I visited a builder of small warehouse and delivery robots. They want a hub motor wheel: motor, tyre and sensors in one unit, two to a robot, steered by the difference in speed. They need 10,000 wheels a year. They also post single spares to users, and every return costs them a support case.

What they need:
- Each wheel carries 55 kg and is held from one side only.
- 7 N m continuous, 18 N m peak, 250 rpm, 180 W, on 36 V. The hardest regular job is a 3 degree ramp while gaining 0.5 m/s².
- The tyre is 200 mm across and 50 mm wide, within 1 mm, because ride height and wheel arch are fixed. It must never go flat.
- The chassis has a clamp block with a lift-off cap: 16 mm bore, 48 mm deep. Its one flat lies 6.5 mm from the axis and is 30 mm long, starting 3 mm in from the wheel-side face. The cable must leave through that bore. The wheel may reach 110 mm out from that face.
- At most 4.2 kg, since one person changes it in the field.
- Wet floors and hosing down: IP65. Air from -10 to 40 °C.
- With the power off, a person must be able to push the robot. They ask for no parking brake.
- Travel must be read to 0.2 mm at the tread.
- Their servo drive has an MR60 three-pole phase connector and a nine-way JST SM. It expects three 5 V commutation signals, two quadrature channels and a 10 kΩ thermistor.
- At the depot, a worn tyre must be replaceable without scrapping the motor, and a failed travel sensor without opening it.

Cost aim: 70 euros ex works at that volume. Processes and suppliers are open.

## Design

Positions along the axis are z, measured from the tyre's middle plane and positive outward.

**1. What the wheel bears and pulls**
- The load is 55 × 9.81 = 540 N.
- At a 100 mm radius, 7 N m is 70 N: about 11 N to roll, 30 N for the ramp and 29 N to speed up, counting the wheel's own mass.
- 18 N m is 180 N at the floor, which needs a grip of 180/540 = 0.33.

**2. Drive the tyre without gears**
- A 10:1 planetary set would need only a 0.7 N m motor. But someone pushing the dead robot would turn that motor through the gears, with its inertia multiplied by 100. I choose direct drive.
- The rotor goes outside the stator. An inner rotor in the same space would have its gap at about 36 mm radius instead of 49.5. For the same torque its core grows from 36 to 36 × (49.5/36)² = 68 mm.
- The stator is 99 mm across and 36 mm long. The gap shear is 7/(2π × 0.0495² × 0.036) = 12.6 kPa continuous and 32 kPa at peak, reasonable for an air-cooled motor.
- I estimate 1.03 N m per ampere, so 7 A and 18 A, and a back EMF peaking near 23 V at 250 rpm. A test stand must confirm both.
- 27 slots and 30 poles make the cogging repeat 270 times a turn, which keeps it small.
- Ferrite magnets would suit the cost aim. With a third of the remanence they need about 108 mm of stack, which leaves no room for bearings within 110 mm. The magnets are neodymium, 3 mm thick.

**3. Put iron only where flux runs**
- Laminations reaching in to the shaft would add about 0.5 kg and bring the wheel to 4.2 kg, with nothing spare. Instead the core has a 56 mm bore and sits on a spoked aluminium carrier.
- The housing is an aluminium cup that is also the tyre's rim, so no separate rim is bought. In cast iron it would weigh about 0.7 kg more and break the mass limit. A 3 mm mild-steel ring inside it closes the magnets' flux.
- The ring is pressed 0.1 mm tight. Aluminium outgrows that after 0.1/(112 × 10e-6) = 89 K, so a knurl keys the ring as well.

**4. Set the bearings astride the load**
- Two bearings side by side at the back, centred at z -22 and -10, would put 540 × 22/12 = 990 N on the nearer one.
- With one each side of the stator's hub, at -22 and +20, they share 257 and 283 N.
- The back one, a 6203, is located both ways and also takes side thrust. The front one, a 6003, floats on a wave washer.

**5. A hollow axle held at one end**
- The clamp face lies 55 mm from the tyre's middle. The weakest loaded section is where the flat begins: 540 × 58 = 31 N m on about 333 mm³ gives 94 MPa. Pre-hardened 42CrMo4 yields near 750 MPa, but the flat's square end is a notch: fatigue under knocks has to be worked out.
- An 8 mm bore carries the wires. Phase and Hall leads leave by two side slots; the encoder's wires run on to the tip.
- The back journal is longer than the stack. The bearing therefore has 1.5 mm of full journal when the magnets come level with the teeth.

**6. A tyre that cannot go flat**
- An air tyre fails the puncture demand. Solid rubber meets it but is stiff. Eighteen 17.2 mm holes right through soften it and save about 0.2 kg.
- A bonded tyre would take the housing and its magnets with it when worn. This one is stretched on the rim between a lip on the housing and one on the cover.
- Six ribs on the rim key the tyre. At peak torque each takes 18/0.06/6 = 50 N. They also hold the cover screws' threads.

**7. Getting 50 W out**
- Copper loss at 7 A is 3 × 7² × 0.25 Ω × 1.35 (warm) = 50 W.
- Rubber covers the rim, so heat leaves by the side walls and the shaft. Eighteen fins, 4.5 mm high, stand on the back wall.
- I estimate 0.66 W/K at full speed and 0.53 W/K at a crawl, so the winding settles near 100 to 120 °C in 25 °C air. The drive cuts current back at 130 °C.

**8. Reading travel**
- Hall latches alone give 15 × 6 = 90 steps a turn, or 7 mm of travel. They serve only for commutation.
- A magnet in the turning cap faces an encoder chip on the shaft's tip, 1.6 mm away. 1024 pulses make 4096 counts, or 628/4096 = 0.15 mm.
- The encoder board lifts out under the cap, with the motor still closed.

**9. Keeping water out**
- O-rings seal cover and cap, and a lip seal runs on the shaft. A rubber cone grips the cable inside the stub. The threads for the cover's and the cap's screws are blind.

**How each family is made**
- *Housing, cover, carrier:* die-cast A380, turned where something fits. Milling the housing from solid would start with about 2.2 kg of aluminium for a 0.4 kg piece, which the cost aim rules out. Casting asks for draft and fairly even walls, here mostly 3 to 5 mm.
- *Core:* 72 sheets of 0.5 mm electrical steel, stamped and interlocked in one die.
- *Tyre, cable plug:* moulded rubber. The tyre's openings are drafted from both sides, so they are narrowest in the middle.
- *Insulators, magnet comb, encoder holder:* injection-moulded PA6-GF30.
- *Shaft, cap, backing ring, plug retainer:* turned.
- *Boards:* FR4, etched and soldered.
- *Bought:* bearings, magnets, seals, circlips, screws, wire, slot insulation, sensors, connectors and cable.

**Order of assembly**
1. Press the core on the carrier; fit insulators and liners, wind, wedge, and add the Hall board.
2. Press the carrier on the keyed shaft against its collar; fit the circlip.
3. Thread the cable, splice the phases, solder the Hall lead, and tie the leads to the carrier.
4. Push the warm, soaped tyre on the bare housing. Add comb, backing ring, magnets, back bearing and its circlip.
5. Bring rotor and stator together on a guided press. Fit shaft circlip, seal, shim and wave washer.
6. Fit the cover with its bearing and O-ring, then six M4 screws.
7. Mount the encoder, then the cap.
8. Seat the cable plug, tighten its retainer, and fit the connector housings last, since bearing, seal and gland must pass over the cable.

**Check against the brief**
- *55 kg, held from one side:* met for the standing load, 94 of about 750 MPa in the shaft. Kerb shocks and tyre deflection to be tested.
- *7 and 18 N m, 250 rpm, 180 W, 36 V:* not shown yet. By estimate 7 and 18 A give 7.2 and 18.5 N m in 25 °C air, only 3 % over. To be tested; if it falls short, the stack must grow. The ramp case needs the full 70 N.
- *Tyre 200 × 50 within 1 mm:* 200.3 × 50.3 over the mould seams as drawn. That moulding and stretch keep within the 0.7 mm left isn't shown; a tolerance must be agreed with the moulder.
- *Never flat:* met, it holds no air.
- *Clamp block and cable exit:* met, a 16 × 48 mm stub with its flat 6.5 mm from the axis, from 3 to 33 mm in; the cable leaves by its bore.
- *110 mm reach:* met, 97 mm.
- *4.2 kg:* met, about 3.7 kg by the sum of the pieces. To be weighed. Packing for single spares by post is still to be designed and drop-tested.
- *IP65:* to be tested.
- *-10 to 40 °C:* to be tested at the top, and short at a crawl. At a crawl in 40 °C air, 50 W takes the winding to about 134 °C, so the drive cuts the torque back. Copper at 130 °C loses 3 × 7² × 0.25 × 1.43 = 53 W and the wheel sheds only 90 × 0.53 = 48 W. But the 180 W asked for are 7 N m at 250 rpm, where it sheds 90 × 0.66 = 59 W; iron loss has to fit in the 6 W between, and must be calculated before release. A steady climb up the ramp at a crawl takes 41 N, so 4 A and 3 × 4² × 0.25 × 1.43 = 17 W. Whether 7 N m must last at a crawl in that heat is to be asked of the robot's builder; if so, the wheel needs larger fins. At -10 °C, seal and grease drag are to be measured.
- *Pushing with power off:* no gears resist. Once the robot has the relay named below, a hand switch must first break its short across the phases. Cogging and seal drag to be measured.
- *0.2 mm travel:* met in resolution, 0.15 mm a count. Accuracy is in doubt: 0.2 mm is 0.11° of a turn, and such chips can err by about 1°. Unless the builder needs resolution only, a more exact sensor is needed. The sensor's error over a turn is to be tested.
- *Drive signals and connectors:* connectors met; seven signal wires and two supply wires fill the nine ways. The Hall latches only pull low, so the Hall board needs three pull-up resistors, not in the model yet, unless the drive has them.
- *Tyre change:* met, once cap and encoder are off. The cover carries a bearing, so the rotor must be held in a fixture against the magnets' pull.
- *Travel sensor change:* met, three cap screws and two board screws. The Hall latches and thermistor lie under the cover.
- *10,000 a year and 70 euros:* not costed; suppliers' quotes must settle it. Castings, one core die and the housing as rim serve both.

**Trade-offs I accept**
- The unpowered wheel does not hold on a slope. On the 3 degree ramp 30 N pull it down and only 11 N resist, so a dead robot would run away: the need to keep it slow is missed. Before release the robot needs a relay that shorts the three phases when power fails, which leaves a creep of 1.9 × 3 × 0.34/1.03² × 0.1 = 0.18 m/s, with a hand switch in series with its contacts to break the short for pushing, since a dead battery cannot open the relay; its braking from full speed has to be tested. The contacts have to be chosen for up to 1.03 × 26.2/(3 × 0.25) = 36 A a phase, above the phase connector's 30 A, and the places of relay and switch agreed with the robot's builder. The model does not have the relay or the hand switch.
- The aluminium grips the bearings' outer rings only up to about 88 °C; retaining compound holds them above that.

design.py (build123d, millimetres) builds the pieces and their assembly, and ends with product, the parts list, where each made piece names the folder of its shop programs. Its other words: bodies: what moves as one, the first standing still; joins: how the copies of a body hold; joints: a tree, each at 0 in the pose drawn; flexible: thin and springy; rolls: how it runs on the floor; cables: drawn only; order: each copy with the way it comes from, and how far; show: about six seconds of the product at work; stands: false if it is held, hung or bolted down; mounted: what a wall, door or bench holds; along: threaded on before the wire is fixed; part_of: the larger machine; in_place: wound, tied or threaded where it sits; carries: the load of its use; yearly: how many are made in a year; spec: the ratings, loads, sizes and flows of such a product; drives: what moves each axis; tools: tool points with their payload; tolerances: datums, sizes and fits that matter, by piece. Part 1 of 2:

FILE: design.py
"""Servo hub motor wheel, 200 x 50: a 27-slot, 30-pole outer-rotor motor in an airless tyre, on one hollow shaft.

Round pieces are built about z, with z = 0 in the tyre's middle plane and +z toward the cap.
"""
import math

from build123d import *
from build123d.topology import SkipClean


# Tyre
TYRE_R = 100
TYRE_HALF = 25
CROWN_R = 48
CROWN_LAND = 0.2  # half the width of the line round the crown
SHOULDER_R = 5
SEAM_R = 91  # the mould's seam on each side wall
SEAM_H = 0.15
HOLES = 18
HOLE_CIRCLE_R = 80
HOLE_D = 17.2
HOLE_EDGE_R = 0.5
HOLE_PHASE = -3.5  # from a cover screw
PIN_DRAFT = 0.5  # the openings run right through, narrowest in the middle
OUTER_OPENING = [(89.3, 4.8, 1.5), (85.9, 2.3, 2.5), (82.3, 1.9, 1.85)]  # radius, half width, corner radius
INNER_OPENING = [(70.5, 3.4, 0.9), (72.9, 1.8, 2), (75.9, 1.5, 1.4)]
TREAD_PITCHES = 16
TREAD_PHASE = 10
GROOVE_DEPTH = 1.5
GROOVE_W = 1.8
GROOVE_EDGE = 0.7  # from a groove's middle to its drafted edge
WAVE_GROOVE = [(5.6, 11.3), (10.3, 18.8)]  # corners: along the tread, from the crown line
HALF_HEXAGON = [(4.9, 13.1), (8.1, 8.1)]
CURVED_DASH = [(0, 4.5), (3.6, 5.5)]
LONG_DASH = (20.4, 2.2, 3.4)  # length, width, from the crown line
ZIGZAG_AT = (96.8, 17.3)  # radius and z of its peaks
ZIGZAG_TILT = 28
ZIGZAG_PITCH = 3.3
ZIGZAG_VALLEY = 4.8
ZIGZAG_LEG = 7.5
ZIGZAG_W = 1.1
ZIGZAG_DEPTH = 0.8
LIP_GAP = 0.5
TYRE_STRETCH = 1.2  # on the radius: the bore is 2 % under its seat
TYRE_LEAD = (1.5, 2.6)  # 30 degree lead-in at both mouths of the bore and its keyways: depth, length

# Cover
LIP_R = 67
LIP_T = 4
RIM_Z = TYRE_HALF - LIP_T
DRUM_R = 55
DRUM_Z = 34
FACE_R = 51
FACE_Z = 39
RECESS_R = 34
WELL_R = 31
WELL_Z = 34.5
FLOOR_Z = 30
WALL = 3
COVER_SCREWS = 6
COVER_SCREW_R = 60
COVER_SCREW_L = 10
COVER_HOLE_D = 4.5
JACK_THREAD = (5, 0.8)  # two opposite holes are tapped under their screws' heads, to jack the cover off
COUNTERBORE_D = 8.2
COUNTERBORE_DEPTH = 1.6
PILOT_D = 113
PILOT_PLAY = 0.08
PILOT_END_Z = 14.8
COVER_RING = (109, 2)  # O-ring, bore and cord
COVER_GROOVE = (16.6, 2.65)  # from z, width
COVER_GROOVE_D = 109.7  # squeezes the cord by 17 %
FRONT_BOSS_R = 20.6
FRONT_BOSS_Z = 14.5
FRONT_STOP = (31, 1.2)  # bore and thickness of the bearing's shoulder
CAP_BOSS_D = 6
CAP_BOSS_Z = 22
RIBS = 6
RIB_T = 2.6

# Cap
CAP_FLANGE_R = 30
CAP_FLANGE_Z = 32
CAP_R = 23
CAP_Z = 42
CAP_EDGE_R = 3
CAP_ROOT_R = 0.8
DISH_R = 13.5
DISH_DEPTH = 3
DISH_BLEND_R = 2
BUTTON_R = 6.8
BUTTON_EDGE_R = 1.5
CAP_SCREWS = 3
CAP_SCREW_R = 27
CAP_SCREW_L = 6
CAP_HOLE_D = 2.9
SPOT_FACE = (5.2, 0.3)  # diameter, depth
CAP_BORE_D = 29
CAP_CEILING_Z = 37
CAP_SEAT_R = 17.5
SPIGOT_PLAY = 0.08
CAP_RING = (32, 1.5)  # O-ring, bore and cord
CAP_GROOVE = (27.2, 2)  # from z, width
CAP_GROOVE_D = 32.6
SPIGOT_Z = 26.4
SENSOR_MAGNET = (6, 2.5)
MAGNET_POCKET_D = 6.1

# Housing
SEAT_R = 61
SEAT_DRAFT = 0.75
SEAT_RIB_R = 4  # the screw bosses run along the seat and key the tyre
SEAT_LEAD = (2, 15)  # length, angle
BACK_Z = -33
BACK_DRUM_R = 57.5
FINS = 18
FIN = (24, 54, 4.5)  # from and to radius, height
BACK_BOSS_R = 23.5
BACK_BOSS_Z = -10
NOSE_R = 18
NOSE_Z = -38
RING_STOP_R = 55
COMB_STOP_R = 54
SEAL_STOP_D = 26
BEARING_RELIEF = (35, 1)
M4_HOLE = (4, 0.7, 9, 11.5)  # thread, pitch, tapped depth, drilled depth
M25_HOLE = (2.5, 0.45, 5, 6.3)
DRILL_POINT = 140

# Bearings, springs and seal
BACK_BEARING = (17, 40, 12)  # 6203-2RS C3, located both ways
BACK_BEARING_Z = -28
FRONT_BEARING = (17, 35, 10)  # 6003-2RS C3; its inner ring floats on the wave washer
FRONT_BEARING_Z = 15
BEARING_PRESS = 0.028  # N7: the outer rings turn under the load, and the aluminium grips them up to 88 C; C3 leaves the balls their play
WAVE_WASHER = (21.6, 17.8, 0.3, 1.2)  # outside, inside, sheet, working height; 2.06 high when free
SHIM = (17, 24, 0.5)  # DIN 988, the washer's seat
HUB_CLIP_GROOVE = (19, 1.3)  # DIN 471, 20 x 1.2
SHAFT_CLIP_GROOVE = (16.2, 1.1)  # DIN 471, 17 x 1
BORE_CLIP_GROOVE = (42.5, 1.85)  # DIN 472, 40 x 1.75
SHAFT_SEAL = (17, 30, 7)
SEAL_DEPTH = 7.3
COLLAR_Z = BACK_BEARING_Z + BACK_BEARING[2]
WASHER_Z = FRONT_BEARING_Z - WAVE_WASHER[3]
SHIM_Z = WASHER_Z - SHIM[2]
FRONT_STOP_Z = FRONT_BEARING_Z + FRONT_BEARING[2]
BACK_SEAT_R = (BACK_BEARING[1] - BEARING_PRESS) / 2
FRONT_SEAT_R = (FRONT_BEARING[1] - BEARING_PRESS) / 2

# Motor
SLOTS = 27
POLES = 30
SHEETS = 72
NOTCHED_SHEETS = 8  # only those beside the Hall latches
SHEET_T = 0.5
STACK_L = SHEETS * SHEET_T
STACK_TOP = 13
STACK_Z = STACK_TOP - STACK_L
STATOR_R = 49.5
AIR_GAP = 0.5
MAGNET_T = 3
MAGNET_ARC = 10.8
MAGNET_LEAD = (0.4, 1)  # depth, length
RING_IN_R = STATOR_R + AIR_GAP + MAGNET_T
RING_R = 56
RING_PRESS = 0.1
RING_KNURL = (STACK_L - 7, STACK_L - 2)  # straight knurl, from and to: it keys the ring when the housing is hot
COMB = (50.5, 2)  # radius of its bore, thickness
COMB_FINGER = (2.1, 1, 8)  # depth, width, height
COMB_RIBS = (6, 0.4)  # crush ribs that centre it in its seat: number, height
COMB_R = RING_STOP_R - COMB_RIBS[1]
COMB_Z = STACK_Z - COMB[1]
GLUE = 0.03  # bond line
CORE_BORE_R = 28
CORE_BORE_BAND = 0.04  # plus or minus, as the die holds it
CORE_PRESS = 0.09  # on a js7 rim: the core stays tight on the aluminium in the cold
TOOTH_W = 4.7
SLOT_FLOOR = 32
SLOT_ROOF = 47.6
SLOT_NECK = 48.6
SLOT_MOUTH = 2.4
SLOT_CORNER_R = 0.5
TOOTH_PITCH = 360 / SLOTS
CORE_KEY = (4, 27.2)  # width, radius of its tip
CORE_KEY_PLAY = 0.25
YOKE_R = 29.9  # interlocks and pegs lie behind a tooth's root, where the flux has parted to both sides
INTERLOCKS = 9
INTERLOCK = (1.5, 0.25)  # half-sheared: diameter, height
INTERLOCK_PRESS = 0.02
PEG_TEETH = (0, 12, 15)  # one of each phase
PEG_D = 1.4
PEG_HOLE_D = 1.6
HALL_AT = 7.5 * TOOTH_PITCH  # the latches lie in slot mouths between two phases
HALL_PITCH = 3 * TOOTH_PITCH  # 600 electrical degrees: a third of a cycle apart
HALL_NOTCH = (4.3, 47.7)  # width, radius of its floor
LINER_T = 0.2
WEDGE_T = 0.3
INSULATOR_T = 1.5
INSULATOR_BORE_R = 29.1
GUARD = (47.8, 48.8, 6.4, 5)  # from, to, width, height
POST = (30.1, 31.6, 4.4, 3.5)
COIL_FROM = 32.3
COIL_TO = 47
COIL_ROWS = 10
COIL_ROW_W = (COIL_TO - COIL_FROM) / COIL_ROWS
COIL_GAP = 0.3  # between neighbours, at its narrowest
SPLICE = (11, 4.6, 3.2)  # length, width, height
PHASE_TEETH = (13, 16, 19)  # each phase's first coil
STAR_TOOTH = 23

# Stator carrier
CARRIER_FLANGE = (29, 4)
CARRIER_IN_R = 25.2
CARRIER_LEAD = (0.4, 2)  # depth, length: the core finds its keyway before it grips
HUB_R = 16.5
HUB_Z = -12.5
HUB_TOP = 2.5
HUB_FACE_R = 15  # faced for the circlip
HUB_BAND = 0.05  # plus or minus on the hub's length, so that the circlip finds its groove
SPOKES = 6
SPOKE_W = 4.4
SPOKE_Z = -7
SADDLE = (4, 3)  # on the spoke before each wire slot: length, width
SADDLE_R = 18.2
SADDLE_Z = 8.9
CARRIER_DRAFT = 2

# Shaft
STUB_D = 16  # for a 16 mm clamp block with one flat
STUB_Z = COLLAR_Z - STACK_L - 3  # the journal is longer than the stack: it centres the rotor before the magnets reach the teeth
SHAFT_END = STUB_Z - 48
STUB_FLAT = (6.5, STUB_Z - 33, STUB_Z - 3)  # from the axis, from z, to z
SHAFT_TIP = 27.5
SHAFT_BORE = 8
JOURNAL_D = 16.99  # g6: the inner rings stand still under the load, and slide on
COLLAR_D = 23
HUB_SEAT_D = 20
HUB_PRESS = 0.035  # p6 in H7: with the core's squeeze through the spokes, the hub stays tight when hot
HUB_PRESS_Z = -3  # ahead of this the hub slides, over the wire slots and on to the key
HUB_SLIP = 0.03
TIP_FLAT = 7.5
M2_HOLE = (2, 0.4, 4.5, 6)
KEY = (6, 14)  # DIN 6885 A, 6 x 6 x 14
KEYWAY_W = 5.97  # P9 in the shaft
HUB_KEYWAY_W = 6.015  # JS9
KEY_DEPTHS = (3.5, 2.8)  # in shaft and hub
KEY_Z = -5
WIRE_SLOT = (7.6, 8.5, 2.5)  # width, length, corner radius
SLEEVE = (10.2, 0.3)  # length, wall
SLEEVE_PROUD = 0.3  # it stands past the slot's edge into the bore
WIRE_SLOT_Z = 8.4
GLAND_THREAD = (12, 1, 11.5, 13)  # thread, pitch, tapped depth, drilled depth
TAPER = (9, 10)  # small end, length
CABLE_D = 7
PLUG_SQUEEZE = 0.3
PLUG_ROOM = 2  # left in the taper for the rubber to swell into
PLUG_TAIL = (8.9, 6)  # diameter, length beyond the retainer
RETAINER = (15.5, 4, 14, 10)  # head diameter and height, across flats, shank length; seven turns engage, as on a cable gland
RETAINER_RELIEF = (10.6, 2)
RETAINER_BORE = 9

# Boards and their mounts
BOARD_T = 1.6
ENCODER_BOARD_D = 26
ENCODER_Z = 32.2
ENCODER_SCREW_R = 6.25
BOARD_SCREW_L = 10
BOARD_HOLE_D = 2.2
HOLDER_Z = 25.5
HOLDER_PLAY = 0.2
HOLDER_WALL = 1.5
HOLDER_POST = (4.4, 2.3)  # diameter, hole
HALL_PLATE_Z = STACK_TOP + GUARD[3]
HALL_PLATE_R = GUARD[1]
HALL_PLATE_T = 1.5
HALL_SPAN = 92
HALL_BOARD_R = (34, 50.5)
HALL_STANDOFF = 1.2
HALL_BOARD_Z = HALL_PLATE_Z + HALL_PLATE_T + HALL_STANDOFF
HALL_PEG = (40, 1.5 * TOOTH_PITCH, 2.4)  # radius, angle, diameter
HALL_PEG_HOLE_D = 2.7
HALL_TONGUE = (0.9, 4.5, 2.5)  # thickness, width, length
HALL_BODY = (1.6, 4.1, 3)  # TO-92 flat
HALL_LEG_R = HALL_NOTCH[1] + HALL_BODY[0] / 2
HALL_LEG_PITCH = 1.27
LEG_HOLE_D = 0.75
THERMISTOR_AT = (45.5, -1.5 * TOOTH_PITCH)
THERMISTOR_PITCH = 1.6
HALL_WIRES_AT = (40.6, -38)  # a row of holes in which the lead's cores are soldered
HALL_WIRES = 7
HALL_WIRE_PITCH = 1.5
HALL_LEAD_D = 2.4
HALL_LEAD_Z = HALL_BOARD_Z + BOARD_T + 1.45
TIE_FINGER = (6.5, 12.5, 4.2)  # from and to, before the holes; height
TIE_AT = 9.5
TIE_STRAP = (2.5, 1)  # width, thickness
TIE_HEAD = (3.6, 4.7, 5)
TIE_SPAN = 5.1  # across a spoke and its fillets
PHASE_LEAD_D = 2.2
PHASE_LEAD_PITCH = 2.25
PLASTIC_DRAFT = 1

WHEEL_ANGLE = 38  # of the first cover screw


def polar(radius, angle):
    return radius * math.cos(math.radians(angle)), radius * math.sin(math.radians(angle))


def slope(angle):
    return math.tan(math.radians(angle))


def contour(corners, plane=Plane.XZ):
    """A face through corners (x, y), or (x, y, radius) where one is rounded."""
    with BuildSketch(plane) as face:
        Polygon(*[corner[:2] for corner in corners], align=None)
        for x, y, *radius in corners:
            if radius:
                fillet(face.vertices().sort_by_distance((x, y, 0))[0], radius[0])
    return face.sketch


def both_sides(corners):
    """Corners, and their mirror images about the x axis on the way back."""
    return [*corners, *[(x, -y, *radius) for x, y, *radius in reversed(corners)]]


def stroke(points, width):
    """A line of even width with round ends and bends."""
    with BuildSketch() as line:
        with BuildLine():
            Polyline(*points)
            offset(amount=width / 2, kind=Kind.ARC)
        make_face()
    return line.sketch


def sector(inner, outer, span, corner=0):
    """Part of a ring, even about the x axis."""
    with BuildSketch() as part:
        Circle(outer)
        Circle(inner, mode=Mode.SUBTRACT)
        Polygon((0, 0), polar(2 * outer, -span / 2), polar(2 * outer, span / 2), align=None, mode=Mode.INTERSECT)
        if corner:
            fillet(part.vertices(), corner)
    return part.sketch


def tapped_hole(thread, pitch, tapped, drilled):
    """What drill and tap take away below z = 0."""
    core = (thread - pitch) / 2
    with BuildPart() as hole:
        revolve(contour([(0, 1), (thread / 2, 1), (thread / 2, -tapped), (core, -tapped), (core, -drilled), (0, -drilled - core / slope(DRILL_POINT / 2))]), Axis.Z)
    return hole.part


# ---------------------------------------------------------------- tyre

def tyre_section(under, bore):
    """The section from radius bore outward, at a depth under the moulded surface."""
    centre = TYRE_R - CROWN_R
    lean = math.degrees(math.asin((TYRE_HALF - SHOULDER_R - CROWN_LAND) / (CROWN_R - SHOULDER_R)))
    out, up = polar(CROWN_R - under, lean)
    crown, shoulder = (TYRE_R - under, CROWN_LAND), (centre + out, CROWN_LAND + up)
    side = (centre + polar(CROWN_R - SHOULDER_R, lean)[0], TYRE_HALF - under)
    with BuildSketch(Plane.XZ) as section:
        with BuildLine():
            Polyline(side, (bore, side[1]), (bore, 0), (crown[0], 0), crown)
            RadiusArc(crown, shoulder, under - CROWN_R)
            RadiusArc(shoulder, side, under - SHOULDER_R)
        make_face()
        mirror(about=Plane.XZ)
    return section.sketch


def seat_section(radius, rib):
    """The rim's outline, with a rib at each cover screw."""
    with BuildSketch() as seat:
        Circle(radius)
        with PolarLocations(COVER_SCREW_R, COVER_SCREWS):
            Circle(rib)
        fillet([v for v in seat.vertices() if abs(math.hypot(v.X, v.Y) - radius) < 0.01], 2)
    return seat.sketch


def zigzag_marks():
    """The four-peaked marks on both shoulders, for one pitch."""
    rise = [ZIGZAG_LEG, 0, ZIGZAG_VALLEY, 0, ZIGZAG_VALLEY, 0, ZIGZAG_VALLEY, 0, ZIGZAG_LEG]
    line = stroke([((k - 4) * ZIGZAG_PITCH / 2, v) for k, v in enumerate(rise)], ZIGZAG_W)
    out, up = polar(1, ZIGZAG_TILT)
    with BuildPart() as marks:
        with BuildSketch(Plane((ZIGZAG_AT[0], 0, ZIGZAG_AT[1]), (0, 1, 0), (out, 0, up))):
            add(line)
        extrude(amount=3.5, both=True)
        mirror(about=Plane.XY)
    return marks.part


def groove_draft(middle):
    """The section inside the crown's normal at a groove's outer edge: that wall stands square to the tread."""
    centre = TYRE_R - CROWN_R
    out, up = polar(2 * CROWN_R, math.degrees(math.asin((middle + GROOVE_EDGE - CROWN_LAND) / CROWN_R)))
    return contour([(centre, 0), (centre + out, 0), (centre + out, CROWN_LAND + up), (centre, CROWN_LAND)])


def tread_grooves():
    """One pitch of the tread: the endless groove and long dashes, and half a pitch on, the open hexagon."""
    half_pitch = 180 / TREAD_PITCHES
    reach = TYRE_R * slope(half_pitch) + 1
    (inner_u, inner_v), (outer_u, outer_v) = WAVE_GROOVE
    wave = stroke([(-reach, outer_v), (-outer_u, outer_v), (-inner_u, inner_v), (inner_u, inner_v), (outer_u, outer_v), (reach, outer_v)], GROOVE_W)
    hexagon = stroke([*[(-u, v) for u, v in reversed(HALF_HEXAGON)], *HALF_HEXAGON], GROOVE_W)
    middle, (end_u, end_v) = CURVED_DASH
    tread = Plane.YZ.offset(TYRE_R + 1)
    with BuildPart() as grooves:
        with BuildSketch(*[Plane(Rot(0, 0, side * half_pitch) * tread.location) for side in (-1, 1)]):
            add(hexagon)
            SlotArc(Edge.make_three_point_arc((-end_u, end_v), middle, (end_u, end_v)), GROOVE_W)
        extrude(amount=-8)
        revolve(groove_draft(HALF_HEXAGON[0][1]), Axis.Z, mode=Mode.INTERSECT)
        with BuildSketch(tread):
            add(wave)
            with Locations((0, LONG_DASH[2])):
                SlotOverall(*LONG_DASH[:2])
        extrude(amount=-11)
        revolve(groove_draft(outer_v), Axis.Z, mode=Mode.INTERSECT)
        mirror(about=Plane.XY)
    return grooves.part


def tyre_openings():
    """One round hole and the two three-lobed openings of the web beside it."""
    mouth, waist = HOLE_D / 2, HOLE_D / 2 - TYRE_HALF * slope(PIN_DRAFT)
    flare = mouth + 2 * HOLE_EDGE_R
    side = [(0, TYRE_HALF + 1), (flare, TYRE_HALF + 1), (flare, TYRE_HALF), (mouth, TYRE_HALF, HOLE_EDGE_R)]
    hole = both_sides(side)
    hole.insert(len(side), (waist, 0))
    with BuildPart() as lobes:
        for corners in (OUTER_OPENING, INNER_OPENING):
            extrude(contour(both_sides(corners), Plane(Rot(0, 0, 180 / HOLES) * Pos(0, 0, TYRE_HALF))).faces()[0], -TYRE_HALF, taper=PIN_DRAFT)
        mirror(about=Plane.XY)
    with BuildPart() as openings:
        revolve(contour(hole, Plane((HOLE_CIRCLE_R, 0, 0), (1, 0, 0), (0, -1, 0))), Axis((HOLE_CIRCLE_R, 0, 0), (0, 0, 1)))
        add(lobes.part)
    return openings.part


def mould_seams():
    """The section of the fine beads round the crown and both side walls."""
    with BuildSketch(Plane.XZ) as seams:
        with Locations((SEAM_R, TYRE_HALF + SEAM_H), (SEAM_R, 1 - TYRE_HALF - SEAM_H)):
            Rectangle(2 * CROWN_LAND, 1, align=(Align.CENTER, Align.MAX))
        with Locations((TYRE_R, 0)):
            Rectangle(SEAM_H, 2 * CROWN_LAND, align=(Align.MIN, Align.CENTER))
    return seams.sketch


def tread_pitch():
    """One pitch of the tyre, even about the x axis."""
    pitch = 360 / TREAD_PITCHES
    start = Rot(0, 0, -pitch / 2)
    with BuildPart() as block:
        revolve(start * tyre_section(0, RING_R - WALL), Axis.Z, pitch)
        add(zigzag_marks(), mode=Mode.SUBTRACT)
        revolve(start * tyre_section(ZIGZAG_DEPTH, HOLE_CIRCLE_R), Axis.Z, pitch)  # floor of the marks
        add(tread_grooves(), mode=Mode.SUBTRACT)
        revolve(start * tyre_section(GROOVE_DEPTH, HOLE_CIRCLE_R), Axis.Z, pitch)  # floor of the grooves
        revolve(start * mould_seams(), Axis.Z, pitch)
    return block.part


def flared_bore(radius):
    """A bore through the tyre, with a lead-in at each mouth."""
    depth, length = TYRE_LEAD
    with BuildPart() as bore:
        revolve(contour(both_sides([(0, RIM_Z), (radius + depth, RIM_Z), (radius, RIM_Z - length)])), Axis.Z)
    return bore.part


def make_tyre():
    block, openings = tread_pitch(), tyre_openings()
    bore, keyway = flared_bore(SEAT_R - TYRE_STRETCH), flared_bore(SEAT_RIB_R)
    with BuildPart() as cores:
        with BuildSketch(Plane.XY.offset(RIM_Z), Plane.XY.offset(-TYRE_HALF)):
            Circle(LIP_R + LIP_GAP)
        extrude(amount=LIP_T)  # steps for the two lips
        add(bore)
        with PolarLocations(COVER_SCREW_R, COVER_SCREWS):
            add(keyway)  # keyways for the rim's ribs
        with PolarLocations(0, HOLES, HOLE_PHASE):
            add(openings)
    with SkipClean(), BuildPart() as tyre:
        with PolarLocations(0, TREAD_PITCHES, TREAD_PHASE):
            add(block, clean=False)
        add(cores.part, mode=Mode.SUBTRACT, clean=False)
    return tyre.part


# ---------------------------------------------------------------- housing

def housing_body(stock=0):
    """The housing's outside, with stock on the faces that are turned."""
    seat_foot = 2 * RIM_Z * slope(SEAT_DRAFT)
    lead, lead_angle = SEAT_LEAD
    start, end, height = FIN
    with BuildPart() as fin:
        with BuildSketch(Plane.XY.offset(BACK_Z + 1)):
            with Locations(((start + end) / 2, 0)):
                SlotOverall(end - start, RIB_T)
        extrude(amount=-1 - height, taper=3)
    with BuildPart() as body:
        revolve(contour([(0, -RIM_Z), (LIP_R + 1.4 * stock, -RIM_Z), (LIP_R + stock, -TYRE_HALF), (BACK_DRUM_R + 0.5, -TYRE_HALF, 1.5), (BACK_DRUM_R, BACK_Z, 2),
                         (NOSE_R + 2, BACK_Z, 2), (NOSE_R - 2 * stock / (BACK_Z - NOSE_Z), NOSE_Z - stock), (0, NOSE_Z - stock)]), Axis.Z)
        with BuildSketch(Plane.XY.offset(-RIM_Z)):
            add(seat_section(SEAT_R + seat_foot, SEAT_RIB_R + seat_foot))
        extrude(amount=2 * RIM_Z - lead, taper=SEAT_DRAFT)
        extrude(body.faces().sort_by(Axis.Z)[-1], lead + stock, taper=lead_angle)  # lead-in for the tyre
        fillet([e for e in body.edges() if abs(e.position_at(0.5).Z + RIM_Z) < 0.01 and math.hypot(*tuple(e.position_at(0.5))[:2]) < LIP_R - 1], 0.8)
        with PolarLocations(0, FINS):
            add(fin.part)  # the tyre covers the rim, so the heat leaves by the side walls
        fillet(body.edges(Select.NEW), 0.8)
    return body.part


# The inside as cast, from the comb's stop over the back wall to the top of the bearing boss
HOUSING_FLOOR = [(COMB_STOP_R, COMB_Z), (COMB_STOP_R - 0.3, BACK_Z + WALL, 1.5), (BACK_BOSS_R + 0.7, BACK_Z + WALL, 1.5), (BACK_BOSS_R, BACK_BOSS_Z, 0.8)]
RING_BORE = [(PILOT_D / 2 + 0.5, RIM_Z), (PILOT_D / 2, RIM_Z - 1), (PILOT_D / 2, STACK_TOP + 1.2), (RING_R, STACK_TOP + 0.2), (RING_R, STACK_Z),
             (RING_STOP_R, STACK_Z), (RING_STOP_R, COMB_Z)]
BEARING_BORE = [(BACK_SEAT_R + 0.5, BACK_BOSS_Z), (BACK_SEAT_R, BACK_BOSS_Z - 0.8), (BACK_SEAT_R, BACK_BEARING_Z),
                (BEARING_RELIEF[0] / 2, BACK_BEARING_Z), (BEARING_RELIEF[0] / 2, BACK_BEARING_Z - BEARING_RELIEF[1]), (SEAL_STOP_D / 2, BACK_BEARING_Z - BEARING_RELIEF[1])]
SEAL_BORE = [(SEAL_STOP_D / 2, NOSE_Z + SEAL_DEPTH), (SHAFT_SEAL[1] / 2, NOSE_Z + SEAL_DEPTH), (SHAFT_SEAL[1] / 2, NOSE_Z + 0.9), (SHAFT_SEAL[1] / 2 + 0.3, NOSE_Z)]


def make_housing():
    with BuildPart() as housing:
        add(housing_body())
        revolve(contour([(0, RIM_Z), *RING_BORE, *HOUSING_FLOOR, *BEARING_BORE, *SEAL_BORE, (0, NOSE_Z)]), Axis.Z, mode=Mode.SUBTRACT)
        with Locations((0, 0, COLLAR_Z + BORE_CLIP_GROOVE[1] / 2)):
            Cylinder(BORE_CLIP_GROOVE[0] / 2, BORE_CLIP_GROOVE[1], mode=Mode.SUBTRACT)
        hole = tapped_hole(*M4_HOLE)
        with Locations((0, 0, RIM_Z)), PolarLocations(COVER_SCREW_R, COVER_SCREWS):
            add(hole, mode=Mode.SUBTRACT)
    return housing.part


# ---------------------------------------------------------------- cover and cap

# The cover's faces that stay as cast: inside from boss to pilot
COVER_INSIDE = [(FRONT_BOSS_R, FRONT_BOSS_Z, 0.8), (FRONT_BOSS_R + 0.6, FLOOR_Z - WALL, 1.5), (WELL_R + WALL - 0.3, FLOOR_Z - WALL, 2.5), (WELL_R + WALL, WELL_Z - 1, 3),
                (RECESS_R + 1.7, FACE_Z - WALL, 1.5), (FACE_R - 1.4, FACE_Z - WALL, 1.5), (DRUM_R - WALL, DRUM_Z - 1, 1.5), (DRUM_R - WALL + 0.7, PILOT_END_Z)]
COVER_OUTSIDE = [(DRUM_R + 0.3, TYRE_HALF, 0.5), (DRUM_R, DRUM_Z), (FACE_R, FACE_Z)]
PILOT_R = (PILOT_D - PILOT_PLAY) / 2
COVER_PILOT = [(PILOT_R - 0.4, PILOT_END_Z), (PILOT_R, PILOT_END_Z + 0.7), (PILOT_R, RIM_Z), (LIP_R - 0.4, RIM_Z), (LIP_R, RIM_Z + 0.4), (LIP_R, TYRE_HALF)]
COVER_RECESS = [(RECESS_R, FACE_Z), (WELL_R, WELL_Z), (WELL_R, FLOOR_Z), (CAP_SEAT_R + 0.4, FLOOR_Z), (CAP_SEAT_R, FLOOR_Z - 0.7),
                (CAP_SEAT_R, FRONT_STOP_Z + FRONT_STOP[1]), (FRONT_STOP[0] / 2, FRONT_STOP_Z + FRONT_STOP[1])]
COVER_BORE = [(FRONT_STOP[0] / 2, FRONT_STOP_Z), (FRONT_SEAT_R, FRONT_STOP_Z), (FRONT_SEAT_R, FRONT_BOSS_Z + 0.5), (FRONT_SEAT_R + 0.3, FRONT_BOSS_Z)]


def cover_body(section):
    """The cover turned from its section, with the ribs and screw bosses inside."""
    under = FLOOR_Z - WALL
    with BuildPart() as rib:
        with BuildSketch(Plane.XY.offset(FACE_Z - 1)):
            with Locations((43, 0)):
                Rectangle(22, RIB_T + 0.4)
        extrude(amount=under + 2 - (FACE_Z - 1), taper=2.5)
        revolve(contour([(WELL_R + 1.5, under), (DRUM_R - 1.5, under), (DRUM_R - 1.5, DRUM_Z), (FACE_R - 0.5, FACE_Z - 1.5), (RECESS_R + 1, FACE_Z - 1.5), (WELL_R + 1.5, WELL_Z - 0.5)]), Axis.Z, mode=Mode.INTERSECT)
        with BuildSketch(Plane.XY.offset(under + 1)):
            with Locations((25, 0)):
                SlotOverall(12, RIB_T)
        extrude(amount=-4, taper=3)
    with BuildPart() as boss:
        revolve(contour([(0, CAP_BOSS_Z), (CAP_BOSS_D / 2, CAP_BOSS_Z, 0.8), (CAP_BOSS_D / 2 + 0.3, under + 1), (0, under + 1)]), Axis.Z)
    with BuildPart() as body:
        revolve(contour(section), Axis.Z)
        with PolarLocations(0, RIBS):
            add(rib.part)
        with PolarLocations(CAP_SCREW_R, CAP_SCREWS):
            add(boss.part)
    return body.part


def make_cover():
    with BuildPart() as cover:
        add(cover_body([*COVER_INSIDE, *COVER_PILOT, *COVER_OUTSIDE, *COVER_RECESS, *COVER_BORE]))
        with BuildSketch(Plane.XY.offset(COVER_GROOVE[0])):
            Circle(PILOT_D / 2)
            Circle(COVER_GROOVE_D / 2, mode=Mode.SUBTRACT)
        extrude(amount=COVER_GROOVE[1], mode=Mode.SUBTRACT)
        with Locations((0, 0, TYRE_HALF)), PolarLocations(COVER_SCREW_R, COVER_SCREWS):
            CounterBoreHole(COVER_HOLE_D / 2, COUNTERBORE_D / 2, COUNTERBORE_DEPTH, LIP_T)
        with Locations((0, 0, TYRE_HALF)), PolarLocations(COVER_SCREW_R, 2):
            Hole(JACK_THREAD[0] / 2, LIP_T)
        hole = tapped_hole(*M25_HOLE)
        with Locations((0, 0, FLOOR_Z)), PolarLocations(CAP_SCREW_R, CAP_SCREWS):
            add(hole, mode=Mode.SUBTRACT)
    return cover.part


SPIGOT_R = CAP_SEAT_R - SPIGOT_PLAY / 2
CAP_SPIGOT = [(SPIGOT_R - 0.3, SPIGOT_Z), (SPIGOT_R, SPIGOT_Z + 0.5), (SPIGOT_R, FLOOR_Z), (CAP_FLANGE_R - 0.3, FLOOR_Z), (CAP_FLANGE_R, FLOOR_Z + 0.3)]
CAP_OUTSIDE = [(CAP_FLANGE_R, CAP_FLANGE_Z - 0.3), (CAP_FLANGE_R - 0.3, CAP_FLANGE_Z), (CAP_R, CAP_FLANGE_Z, CAP_ROOT_R), (CAP_R, CAP_Z, CAP_EDGE_R)]
DISH_Z = CAP_Z - DISH_DEPTH
CAP_DISH = [(DISH_R, CAP_Z, DISH_BLEND_R), (DISH_R - DISH_DEPTH, DISH_Z, DISH_BLEND_R), (BUTTON_R, DISH_Z), (BUTTON_R, CAP_Z, BUTTON_EDGE_R)]


def make_cap():
    with BuildPart() as cap:
        revolve(contour([(0, CAP_CEILING_Z), (CAP_BORE_D / 2, CAP_CEILING_Z), (CAP_BORE_D / 2, SPIGOT_Z), *CAP_SPIGOT, *CAP_OUTSIDE, *CAP_DISH, (0, CAP_Z)]), Axis.Z)
        with BuildSketch(Plane.XY.offset(CAP_GROOVE[0])):
            Circle(CAP_R)
            Circle(CAP_GROOVE_D / 2, mode=Mode.SUBTRACT)
        extrude(amount=CAP_GROOVE[1], mode=Mode.SUBTRACT)
        with BuildSketch(Plane.XY.offset(CAP_CEILING_Z)):
            Circle(MAGNET_POCKET_D / 2)
        extrude(amount=SENSOR_MAGNET[1], mode=Mode.SUBTRACT)
        with Locations((0, 0, CAP_FLANGE_Z)), PolarLocations(CAP_SCREW_R, CAP_SCREWS):
            CounterBoreHole(CAP_HOLE_D / 2, SPOT_FACE[0] / 2, SPOT_FACE[1])
    return cap.part


# ---------------------------------------------------------------- rotor iron and magnets

def make_backing_ring():
    outside = RING_R + RING_PRESS / 2
    with BuildPart() as ring:
        revolve(contour([(RING_IN_R, 0), (outside - 0.5, 0), (outside, 1), (outside, STACK_L - 1), (outside - 0.5, STACK_L), (RING_IN_R, STACK_L)]), Axis.Z)
    return ring.part


def arc_magnet():
    face, back, (depth, length) = STATOR_R + AIR_GAP, RING_IN_R - GLUE, MAGNET_LEAD
    section = contour([(back, 0), (back, STACK_L), (face + depth, STACK_L), (face, STACK_L - length), (face, length), (face + depth, 0)])
    with BuildPart() as magnet:
        revolve(Rot(0, 0, -MAGNET_ARC / 2) * section, Axis.Z, MAGNET_ARC)
    return magnet.part


def make_north_magnet():
    return arc_magnet()


def make_south_magnet():
    return arc_magnet()


def make_magnet_comb():
    """The magnets stand on its ring, and its fingers keep their pitch; the backing ring shuts it in."""
    (bore_r, thickness), (depth, width, height) = COMB, COMB_FINGER
    with BuildPart() as comb:
        with BuildSketch():
            Circle(COMB_R)
            with PolarLocations(COMB_R, COMB_RIBS[0], 180 / COMB_RIBS[0]):
                Circle(COMB_RIBS[1])
            Circle(bore_r, mode=Mode.SUBTRACT)
        extrude(amount=thickness)
        with BuildSketch(Plane.XY.offset(thickness)):
            with PolarLocations(bore_r + 0.1, POLES, 180 / POLES):
                Rectangle(depth, width, align=(Align.MIN, Align.CENTER))
        extrude(amount=height, taper=PIN_DRAFT)
    return comb.part


# ---------------------------------------------------------------- stator

def slot_half_width(radius):
    return radius * slope(TOOTH_PITCH / 2) - TOOTH_W / 2 / polar(1, TOOTH_PITCH / 2)[0]


SLOT = both_sides([(SLOT_FLOOR, slot_half_width(SLOT_FLOOR), SLOT_CORNER_R), (SLOT_ROOF, slot_half_width(SLOT_ROOF), 0.3), (SLOT_NECK, SLOT_MOUTH / 2, 0.3), (STATOR_R + 0.6, SLOT_MOUTH / 2)])
NOTCH = both_sides([(HALL_NOTCH[1], HALL_NOTCH[0] / 2), (STATOR_R + 0.6, HALL_NOTCH[0] / 2)])
HALL_ANGLES = [-HALL_PITCH, 0, HALL_PITCH]


PEG_PLACES = [polar(YOKE_R, tooth * TOOTH_PITCH) for tooth in PEG_TEETH]
INTERLOCK_PLACES = [polar(YOKE_R, TOOTH_PITCH + k * 360 / INTERLOCKS) for k in range(INTERLOCKS)]
PIT_D = INTERLOCK[0] - INTERLOCK_PRESS


def core_sheet(notched, last):
    """One sheet of the core. Its interlocks are pressed into the pits of the next; the last sheet has holes for them, and ends the stack."""
    slot, notch = contour(SLOT, Plane.XY), contour(NOTCH, Plane.XY)
    with BuildPart() as sheet:
        with BuildSketch():
            Circle(STATOR_R)
            Circle(CORE_BORE_R, mode=Mode.SUBTRACT)
            with Locations((CORE_KEY[1], 0)):
                Rectangle(2, CORE_KEY[0], align=(Align.MIN, Align.CENTER))
            with PolarLocations(0, SLOTS, TOOTH_PITCH / 2):
                add(slot, mode=Mode.SUBTRACT)
            if notched:
                with Locations(*[Rot(0, 0, HALL_AT + angle) for angle in HALL_ANGLES]):
                    add(notch, mode=Mode.SUBTRACT)
            with Locations(*PEG_PLACES):
                Circle(PEG_HOLE_D / 2, mode=Mode.SUBTRACT)
        extrude(amount=SHEET_T)
        with BuildSketch(), Locations(*INTERLOCK_PLACES):
            Circle(PIT_D / 2)
        extrude(amount=SHEET_T if last else INTERLOCK[1], mode=Mode.SUBTRACT)
        if not last:
            with BuildSketch(Plane.XY.offset(SHEET_T)), Locations(*INTERLOCK_PLACES):
                Circle(INTERLOCK[0] / 2)
            extrude(amount=INTERLOCK[1])
    return sheet.part


def make_lamination():
    return core_sheet(notched=False, last=False)


def make_notched_lamination():
    return core_sheet(notched=True, last=False)


def make_end_lamination():
    return core_sheet(notched=True, last=True)


LINER_L = STACK_L + 2 * INSULATOR_T


def lined_half_width(radius):
    return slot_half_width(radius) - LINER_T / polar(1, TOOTH_PITCH / 2)[0]


def make_slot_liner():
    outside = [(SLOT_FLOOR, slot_half_width(SLOT_FLOOR), SLOT_CORNER_R), (SLOT_ROOF - 0.1, slot_half_width(SLOT_ROOF - 0.1)), (SLOT_ROOF, lined_half_width(SLOT_ROOF))]
    inside = [(SLOT_FLOOR + LINER_T, lined_half_width(SLOT_FLOOR + LINER_T), SLOT_CORNER_R - LINER_T)]
    with BuildPart() as liner:
        extrude(contour(both_sides([*outside, *inside]), Plane.XY), LINER_L)
    return liner.part


def make_slot_wedge():
    """It lies between the liner's ends, under both tooth tips, and shuts the winding in."""
    with BuildPart() as wedge:
        extrude(contour(both_sides([(radius, lined_half_width(radius)) for radius in (SLOT_ROOF - WEDGE_T, SLOT_ROOF)]), Plane.XY), LINER_L, dir=(0, 0, 1))
    return wedge.part


def make_end_insulator():
    with BuildPart() as tooth:
        with BuildSketch():
            with Locations((POST[0], 0)):
                Rectangle(GUARD[0] + 0.5 - POST[0], TOOTH_W, align=(Align.MIN, Align.CENTER))
        extrude(amount=INSULATOR_T)
        for start, end, width, height in (GUARD, POST):
            with BuildSketch():
                with Locations((start, 0)):
                    Rectangle(end - start, width, align=(Align.MIN, Align.CENTER))
            extrude(amount=height, taper=PLASTIC_DRAFT)
    with BuildPart() as insulator:
        with BuildSketch():
            Circle(SLOT_FLOOR - 0.1)
            Circle(INSULATOR_BORE_R, mode=Mode.SUBTRACT)
        extrude(amount=INSULATOR_T)
        with PolarLocations(0, SLOTS):
            add(tooth.part)
        with BuildSketch():
            with Locations(*PEG_PLACES):
                Circle(PEG_D / 2)
        extrude(amount=-2, taper=PLASTIC_DRAFT)
    return insulator.part


def coil_build(row):
    """Thickness of the winding in that row: it fills its half of the slot, and the last two rows are level."""
    return (COIL_FROM + min(row, COIL_ROWS - 2) * COIL_ROW_W + 0.3) * slope(TOOTH_PITCH / 2) - TOOTH_W / 2 - LINER_T - COIL_GAP / 2


def make_coil():
    width = TOOTH_W + 2 * LINER_T
    with BuildPart() as coil:
        for row in range(COIL_ROWS):
            build = coil_build(row)
            with BuildPart() as turns:
                with BuildSketch(Plane.YZ.offset(COIL_FROM + row * COIL_ROW_W)):
                    RectangleRounded(width + 2 * build, LINER_L + 2 * build, build + 0.5)
                extrude(amount=COIL_ROW_W)
                chamfer(turns.edges().filter_by(Plane.YZ), 0.3)
        Box(2 * STATOR_R, width, LINER_L, mode=Mode.SUBTRACT)
    return coil.part


RIM_R = CORE_BORE_R + CORE_PRESS / 2


def carrier_body(stock=0):
    """Rim, spokes, lead saddles and hub, with stock on the faces that are turned."""
    lean = slope(CARRIER_DRAFT)
    flange_r, flange_z = CARRIER_FLANGE[0], STACK_Z - CARRIER_FLANGE[1] - stock
    waist = CARRIER_IN_R - 0.6
    rim_r = RIM_R + stock
    top = [(rim_r + stock, STACK_Z + stock), (rim_r, STACK_TOP)] if stock else [(rim_r, STACK_Z), (rim_r, STACK_TOP - CARRIER_LEAD[1]), (rim_r - CARRIER_LEAD[0], STACK_TOP)]
    clip_face = [(HUB_FACE_R - stock, HUB_TOP), (HUB_FACE_R - 2 * stock, HUB_TOP + stock)] if stock else []
    with BuildPart() as saddle:
        with BuildSketch(Plane.XY.offset(HUB_TOP)):
            RectangleRounded(*SADDLE, 1)
        extrude(amount=SADDLE_Z - HUB_TOP, taper=CARRIER_DRAFT)
        fillet(saddle.edges().group_by(Axis.Z)[-1], 0.5)
    with BuildSketch() as windows:
        Circle(waist)
        Circle(HUB_R, mode=Mode.SUBTRACT)
        with PolarLocations(waist, SPOKES):
            Rectangle(2 * waist, SPOKE_W, mode=Mode.SUBTRACT)
        fillet(windows.vertices(), 2)
    with BuildPart() as body:
        revolve(contour([(0, HUB_Z - stock), (HUB_R - 0.5, HUB_Z - stock), (HUB_R - 0.2, SPOKE_Z), (waist + 0.2, SPOKE_Z), (CARRIER_IN_R + 0.1, flange_z),
                         (flange_r + stock, flange_z), (flange_r + 1.2 * stock, STACK_Z + stock), *top,
                         (CARRIER_IN_R + 0.5, STACK_TOP), (waist + (HUB_TOP - SPOKE_Z) * lean + 0.2, HUB_TOP), *clip_face, (0, HUB_TOP + stock)]), Axis.Z)
        with BuildSketch(Plane.XY.offset(SPOKE_Z)):
            add(windows.sketch)
        extrude(amount=HUB_TOP - SPOKE_Z, taper=-CARRIER_DRAFT, mode=Mode.SUBTRACT)
        with PolarLocations(SADDLE_R, 2):
            add(saddle.part)
        with BuildSketch(Plane.XY.offset(STACK_Z)):
            with Locations((CORE_KEY[1] - CORE_KEY_PLAY, 0)):
                Rectangle(4, CORE_KEY[0] + CORE_KEY_PLAY, align=(Align.MIN, Align.CENTER))
        extrude(amount=STACK_L, taper=-0.5, mode=Mode.SUBTRACT)  # the keyway clocks the core; the press fit carries the torque
    return body.part


HUB_BORE = [(HUB_SEAT_D / 2 + 0.6, HUB_Z), (HUB_SEAT_D / 2, HUB_Z + 0.6), (HUB_SEAT_D / 2, HUB_TOP)]


def make_carrier():
    with BuildPart() as carrier:
        add(carrier_body())
        revolve(contour([(0, HUB_Z), *HUB_BORE, (0, HUB_TOP)]), Axis.Z, mode=Mode.SUBTRACT)
        with BuildSketch(Plane.XY.offset(HUB_Z)):
            Rectangle(HUB_SEAT_D / 2 + KEY_DEPTHS[1], HUB_KEYWAY_W, align=(Align.MIN, Align.CENTER))
        extrude(amount=HUB_TOP - HUB_Z, mode=Mode.SUBTRACT)
    return carrier.part


# ---------------------------------------------------------------- shaft and cable gland

JOURNAL_R, HUB_SEAT_R, HUB_SLIP_R = JOURNAL_D / 2, (HUB_SEAT_D + HUB_PRESS) / 2, (HUB_SEAT_D - HUB_SLIP) / 2
SHAFT_BACK = [(STUB_D / 2 - 0.5, SHAFT_END), (STUB_D / 2, SHAFT_END + 0.5), (STUB_D / 2, STUB_Z), (JOURNAL_R, STUB_Z + 1.5), (JOURNAL_R, COLLAR_Z), (COLLAR_D / 2, COLLAR_Z)]
SHAFT_FRONT = [(COLLAR_D / 2, HUB_Z), (HUB_SEAT_R, HUB_Z), (HUB_SEAT_R, HUB_PRESS_Z), (HUB_SLIP_R, HUB_PRESS_Z + 0.5), (HUB_SLIP_R, SHIM_Z - 0.5), (HUB_SLIP_R - 0.3, SHIM_Z),
               (JOURNAL_R, SHIM_Z), (JOURNAL_R, SHAFT_TIP - 0.5), (JOURNAL_R - 0.5, SHAFT_TIP)]
GLAND_CORE_R = (GLAND_THREAD[0] - GLAND_THREAD[1]) / 2
TAPER_Z = SHAFT_END + GLAND_THREAD[3]
PLUG_SEAT = [(SHAFT_BORE / 2, TAPER_Z + TAPER[1]), (TAPER[0] / 2, TAPER_Z + TAPER[1]), (GLAND_CORE_R, TAPER_Z)]


def make_shaft():
    thread_r, thread_z = GLAND_THREAD[0] / 2, SHAFT_END + GLAND_THREAD[2]
    with BuildPart() as shaft:
        revolve(contour([*SHAFT_BACK, *SHAFT_FRONT, (SHAFT_BORE / 2, SHAFT_TIP), *PLUG_SEAT, (GLAND_CORE_R, thread_z), (thread_r, thread_z), (thread_r, SHAFT_END)]), Axis.Z)
        for (floor, width), z in ((SHAFT_CLIP_GROOVE, BACK_BEARING_Z - SHAFT_CLIP_GROOVE[1]), (HUB_CLIP_GROOVE, HUB_TOP)):
            with BuildSketch(Plane.XY.offset(z)):
                Circle(COLLAR_D / 2)
                Circle(floor / 2, mode=Mode.SUBTRACT)
            extrude(amount=width, mode=Mode.SUBTRACT)
        hole = tapped_hole(*M2_HOLE)
        with Locations((0, 0, SHAFT_TIP)), PolarLocations(ENCODER_SCREW_R, 2, 90):
            add(hole, mode=Mode.SUBTRACT)
        with BuildSketch(Plane.YZ.offset(HUB_SEAT_D / 2 - KEY_DEPTHS[0])):
            with Locations((0, KEY_Z)):
                SlotOverall(KEY[1], KEYWAY_W, rotation=90)
        extrude(amount=KEY[0], mode=Mode.SUBTRACT)
        with BuildSketch(Plane.YZ):
            with Locations((0, WIRE_SLOT_Z)):
                RectangleRounded(*WIRE_SLOT)
        extrude(amount=HUB_SEAT_D, both=True, mode=Mode.SUBTRACT)
        for level, start, end in (STUB_FLAT, (TIP_FLAT, HOLDER_Z - 0.3, SHAFT_TIP)):
            with Locations((level, 0, start)):
                Box(STUB_D, STUB_D, end - start, align=(Align.MIN, Align.CENTER, Align.MIN), mode=Mode.SUBTRACT)
    return shaft.part


TAIL_Z = SHAFT_END - RETAINER[1] - PLUG_TAIL[1]
PLUG_TIP_Z = TAPER_Z + TAPER[1] - PLUG_ROOM


def make_cable_plug():
    """The cone grips and seals; the tail guards the cable where it leaves the retainer."""
    back, tail_r = SHAFT_END + RETAINER[3], PLUG_TAIL[0] / 2
    tip_r = TAPER[0] / 2 + (GLAND_CORE_R - TAPER[0] / 2) * PLUG_ROOM / TAPER[1]
    with BuildPart() as plug:
        revolve(contour([(CABLE_D / 2, TAIL_Z), (tail_r - 0.2, TAIL_Z), (tail_r, back), (GLAND_CORE_R + PLUG_SQUEEZE + 0.05, back), (GLAND_CORE_R + PLUG_SQUEEZE, TAPER_Z),
                         (tip_r + PLUG_SQUEEZE, PLUG_TIP_Z), (CABLE_D / 2, PLUG_TIP_Z)]), Axis.Z)
    return plug.part


def make_retainer():
    head_d, head_h, flats, length = RETAINER
    thread_r, (relief_d, relief_l) = GLAND_THREAD[0] / 2, RETAINER_RELIEF
    with BuildPart() as retainer:
        revolve(contour([(RETAINER_BORE / 2 + 0.6, -head_h), (head_d / 2 - 0.4, -head_h), (head_d / 2, 0.4 - head_h), (head_d / 2, 0), (relief_d / 2, 0), (relief_d / 2, relief_l), (thread_r, relief_l),
                         (thread_r, length - 0.7), (thread_r - 0.7, length), (RETAINER_BORE / 2, length), (RETAINER_BORE / 2, 0.6 - head_h)]), Axis.Z)
        Box(flats, 2 * head_d, 4 * length, mode=Mode.INTERSECT)
    return retainer.part

# ---------------------------------------------------------------- boards and their mounts

def make_encoder_holder():
    """A spacer on the shaft's tip; the board's two screws pass through its posts."""
    bore_r, top = JOURNAL_R + HOLDER_PLAY / 2, SHAFT_TIP + HOLDER_WALL
    with BuildPart() as holder:
        with BuildSketch(Plane.XY.offset(HOLDER_Z)):
            Circle(bore_r + HOLDER_WALL)
        extrude(amount=top - HOLDER_Z, taper=PLASTIC_DRAFT)
        with BuildSketch(Plane.XY.offset(top)):
            with PolarLocations(ENCODER_SCREW_R, 2, 90):
                Circle(HOLDER_POST[0] / 2)
            with PolarLocations(bore_r + 0.4, 2):
                Rectangle(1.4, 3)  # rests for the board
        extrude(amount=ENCODER_Z - top, taper=PLASTIC_DRAFT)
        with BuildSketch(Plane.XY.offset(HOLDER_Z)):
            Circle(bore_r)
            with Locations((TIP_FLAT + HOLDER_PLAY / 2, 0)):
                Rectangle(JOURNAL_D, JOURNAL_D, align=(Align.MIN, Align.CENTER), mode=Mode.SUBTRACT)
        extrude(amount=SHAFT_TIP - HOLDER_Z, mode=Mode.SUBTRACT)
        with Locations((0, 0, ENCODER_Z)):
            Hole(SHAFT_BORE / 2 - 0.2)
            with PolarLocations(ENCODER_SCREW_R, 2, 90):
                Hole(HOLDER_POST[1] / 2)
    return holder.part


def make_encoder_board():
    with BuildPart() as board:
        with BuildSketch():
            Circle(ENCODER_BOARD_D / 2)
            with PolarLocations(ENCODER_SCREW_R, 2, 90):
                Circle(BOARD_HOLE_D / 2, mode=Mode.SUBTRACT)
        extrude(amount=BOARD_T)
    return board.part


HALL_PEGS = [polar(HALL_PEG[0], side * HALL_PEG[1]) for side in (-1, 1)]


def make_hall_insulator():
    inner, outer = POST[0], HALL_PLATE_R
    with BuildPart() as plate:
        extrude(sector(inner, outer, HALL_SPAN, 0.5), HALL_PLATE_T)
        with Locations(*[Rot(0, 0, angle) * Pos(HALL_NOTCH[1] - 0.2, 0) for angle in HALL_ANGLES]):
            Box(2 * HALL_BODY[0], HALL_NOTCH[0] + 0.2, 2 * HALL_PLATE_T, align=(Align.MIN, Align.CENTER, Align.CENTER), mode=Mode.SUBTRACT)  # the latches pass here
        extrude(sector(inner + 0.1, POST[1], HALL_SPAN - 4), POST[3] - GUARD[3])  # stands on the winding posts
        with BuildSketch():
            with Locations(*[Rot(0, 0, side * 2 * TOOTH_PITCH) * Pos(outer - 0.6, 0) for side in (-1, 1)]):
                Rectangle(*HALL_TONGUE[:2])
        extrude(amount=-HALL_TONGUE[2])  # tongues between the tooth guards
        with BuildSketch(Plane.XY.offset(HALL_PLATE_T)):
            with Locations(*HALL_PEGS):
                Circle(HALL_PEG[2])
        extrude(amount=HALL_STANDOFF)
        with BuildSketch(Plane.XY.offset(HALL_PLATE_T + HALL_STANDOFF)):
            with Locations(*HALL_PEGS):
                Circle(HALL_PEG[2] / 2)
        extrude(amount=BOARD_T + 0.6, taper=PLASTIC_DRAFT)
        start, end, height = TIE_FINGER
        half, finger = HALL_LEAD_D / 2, Plane(Rot(0, 0, HALL_WIRES_AT[1]) * Pos(HALL_WIRES_AT[0], 0))
        with BuildSketch(finger):
            Polygon((-4, -4), (-half, -start - 1), (half, -start - 1), (4, -4), align=None)
        extrude(amount=HALL_PLATE_T)
        with BuildSketch(finger), Locations((0, -start)):
            Rectangle(HALL_LEAD_D, end - start, align=(Align.CENTER, Align.MAX))
        extrude(amount=height, taper=PLASTIC_DRAFT)  # the lead is tied to this finger
        with Locations(polar(*THERMISTOR_AT)):
            Hole(1.6)
    return plate.part


def make_hall_board():
    with BuildPart() as board:
        extrude(sector(*HALL_BOARD_R, HALL_SPAN), BOARD_T)
        with Locations(*HALL_PEGS):
            Hole(HALL_PEG_HOLE_D / 2)
        with Locations(*[Rot(0, 0, angle) * Pos(HALL_LEG_R, 0) for angle in HALL_ANGLES]), GridLocations(0, HALL_LEG_PITCH, 1, 3):
            Hole(LEG_HOLE_D / 2)
        with Locations(Rot(0, 0, THERMISTOR_AT[1]) * Pos(THERMISTOR_AT[0], 0)), GridLocations(0, THERMISTOR_PITCH, 1, 2):
            Hole(LEG_HOLE_D / 2)
        with Locations(Rot(0, 0, HALL_WIRES_AT[1]) * Pos(HALL_WIRES_AT[0], 0)), GridLocations(HALL_WIRE_PITCH, 0, HALL_WIRES, 1):
            Hole(LEG_HOLE_D / 2)
    return board.part


# ---------------------------------------------------------------- bought parts

LEG_TOP = HALL_BOARD_Z + BOARD_T + 0.8
HALL_Z = STACK_TOP - HALL_BODY[2] - 1
COIL_TOP = STACK_TOP + INSULATOR_T + coil_build(COIL_ROWS)
SOCKET = (6, 3, 4.7)  # Molex Pico-Clasp, four ways at 1 mm: width, depth, height
PLUG_H = 2  # beyond the socket
ENCODER_CHIP = (3.9, 4.9, 1.6)  # SOP-8: width, length, height


def make_hall_latch():
    """It hangs legs up with its bevelled face to the magnets, so VCC is the leg at +y and the output the leg at -y."""
    with BuildPart() as latch:
        Box(*HALL_BODY, align=(Align.CENTER, Align.CENTER, Align.MIN))
        chamfer(latch.edges().filter_by(Axis.Z).group_by(Axis.X)[-1], 0.7)
        with BuildSketch():
            with GridLocations(0, HALL_LEG_PITCH, 1, 3):
                Rectangle(0.4, 0.4)
        extrude(amount=LEG_TOP - HALL_Z)
    return latch.part


def make_thermistor():
    with BuildPart() as bead:
        Cylinder(1.3, 3, align=(Align.CENTER, Align.CENTER, Align.MIN))
        fillet(bead.edges().filter_by(GeomType.CIRCLE), 0.25)
        with BuildSketch(Plane.XY.offset(1)):
            with GridLocations(0, THERMISTOR_PITCH, 1, 2):
                Circle(0.2)
        extrude(amount=LEG_TOP - COIL_TOP - 1)
    return bead.part


def make_encoder_socket():
    """Its mouth is at the top, and two keyways let the plug in one way only."""
    width, depth, height = SOCKET
    with BuildPart() as socket:
        Box(*SOCKET, align=(Align.CENTER, Align.CENTER, Align.MIN))
        with BuildSketch(Plane.XY.offset(height)):
            Rectangle(width - 1.3, depth - 1)
            with Locations((0, 0.5)):
                Rectangle(width - 0.6, 0.6)
        extrude(amount=-3, mode=Mode.SUBTRACT)
    return socket.part


def make_encoder_plug():
    """As it sits in its socket."""
    width, depth, height = SOCKET
    with BuildPart() as plug:
        with BuildSketch(Plane.XY.offset(height)):
            Rectangle(width - 1.35, depth - 1.05)
            with Locations((0, 0.5)):
                Rectangle(width - 0.56, 0.5)  # friction ribs
        extrude(amount=-3)
        with Locations((0, 0, height)):
            Box(width - 1, depth - 0.2, PLUG_H, align=(Align.CENTER, Align.CENTER, Align.MIN))
    return plug.part


def make_encoder_chip():
    """Its middle lies on the axis, facing the magnet in the cap."""
    with BuildPart() as chip:
        Box(*ENCODER_CHIP, align=(Align.CENTER, Align.CENTER, Align.MIN))
        with BuildSketch():
            with GridLocations(0, 1.27, 1, 4):
                Rectangle(6, 0.4)
        extrude(amount=0.6)
    return chip.part


def make_winding_splice():
    """A closed-end splice in its sleeving, as crimped; the wires enter at x = 0."""
    length, width, height = SPLICE
    with BuildPart() as splice:
        with BuildSketch(Plane.YZ), Locations((0, height / 2)):
            RectangleRounded(width, height, 1)
        extrude(amount=length)
        with BuildSketch(Plane.YZ), Locations((0, height / 2)):
            RectangleRounded(width - 0.8, height - 0.8, 0.6)
        extrude(amount=length - 2, mode=Mode.SUBTRACT)
    return splice.part


PHASE_PLUG = (20, 22, 8)  # MR60: width, length, height
SENSOR_PLUG = (25, 18, 6)  # JST SM, nine ways


def make_phase_plug():
    width, length, height = PHASE_PLUG
    with BuildPart() as plug:
        Box(width, length, height, align=(Align.CENTER, Align.MIN, Align.MIN))
        chamfer(plug.edges().filter_by(Axis.Y).group_by(Axis.X)[-1], 2)  # the keyed side
        with BuildSketch(Plane.XZ.offset(-length)):
            with Locations((0, height / 2)), GridLocations(6, 0, 3, 1):
                Circle(1.75)
        extrude(amount=8, mode=Mode.SUBTRACT)
    return plug.part


def make_sensor_plug():
    width, length, height = SENSOR_PLUG
    with BuildPart() as plug:
        Box(width, length, height, align=(Align.CENTER, Align.MIN, Align.MIN))
        with Locations((0, length / 2, height)):
            Box(5, 12, 2, align=(Align.CENTER, Align.CENTER, Align.MIN))  # latch and key
        with BuildSketch(Plane.XZ.offset(-length)):
            with Locations((0, height / 2)), GridLocations(2.5, 0, 9, 1):
                Rectangle(1.6, 2.4)
        extrude(amount=8, mode=Mode.SUBTRACT)
    return plug.part


def six_lobes(size):
    with BuildSketch() as lobes:
        Circle(size / 2)
        with PolarLocations(0.53 * size, 6):
            Circle(0.17 * size, mode=Mode.SUBTRACT)
    return lobes.sketch


def make_cover_screw():
    head_r, head_h = 3.8, 2.2
    with BuildPart() as screw:
        with BuildSketch(Plane.XZ):
            with BuildLine():
                Polyline((2, head_h), (0, head_h), (0, -COVER_SCREW_L), (1.55, -COVER_SCREW_L), (2, 0.45 - COVER_SCREW_L), (2, 0), (head_r, 0), (head_r, 0.4))
                RadiusArc((head_r, 0.4), (2, head_h), -4.2)
            make_face()
        revolve(axis=Axis.Z)
        with BuildSketch(Plane.XY.offset(head_h)):
            add(six_lobes(3.35))  # T15
        extrude(amount=-1.5, mode=Mode.SUBTRACT)
    return screw.part


def make_cap_screw():
    head_r, head_h = 2.25, 2.5
    with BuildPart() as screw:
        revolve(contour([(0, -CAP_SCREW_L), (0.95, -CAP_SCREW_L), (1.25, 0.3 - CAP_SCREW_L), (1.25, 0), (head_r, 0), (head_r, head_h, 0.35), (0, head_h)]), Axis.Z)
        with BuildSketch(Plane.XY.offset(head_h)):
            add(six_lobes(2.4))  # T8
        extrude(amount=-1.1, mode=Mode.SUBTRACT)
    return screw.part
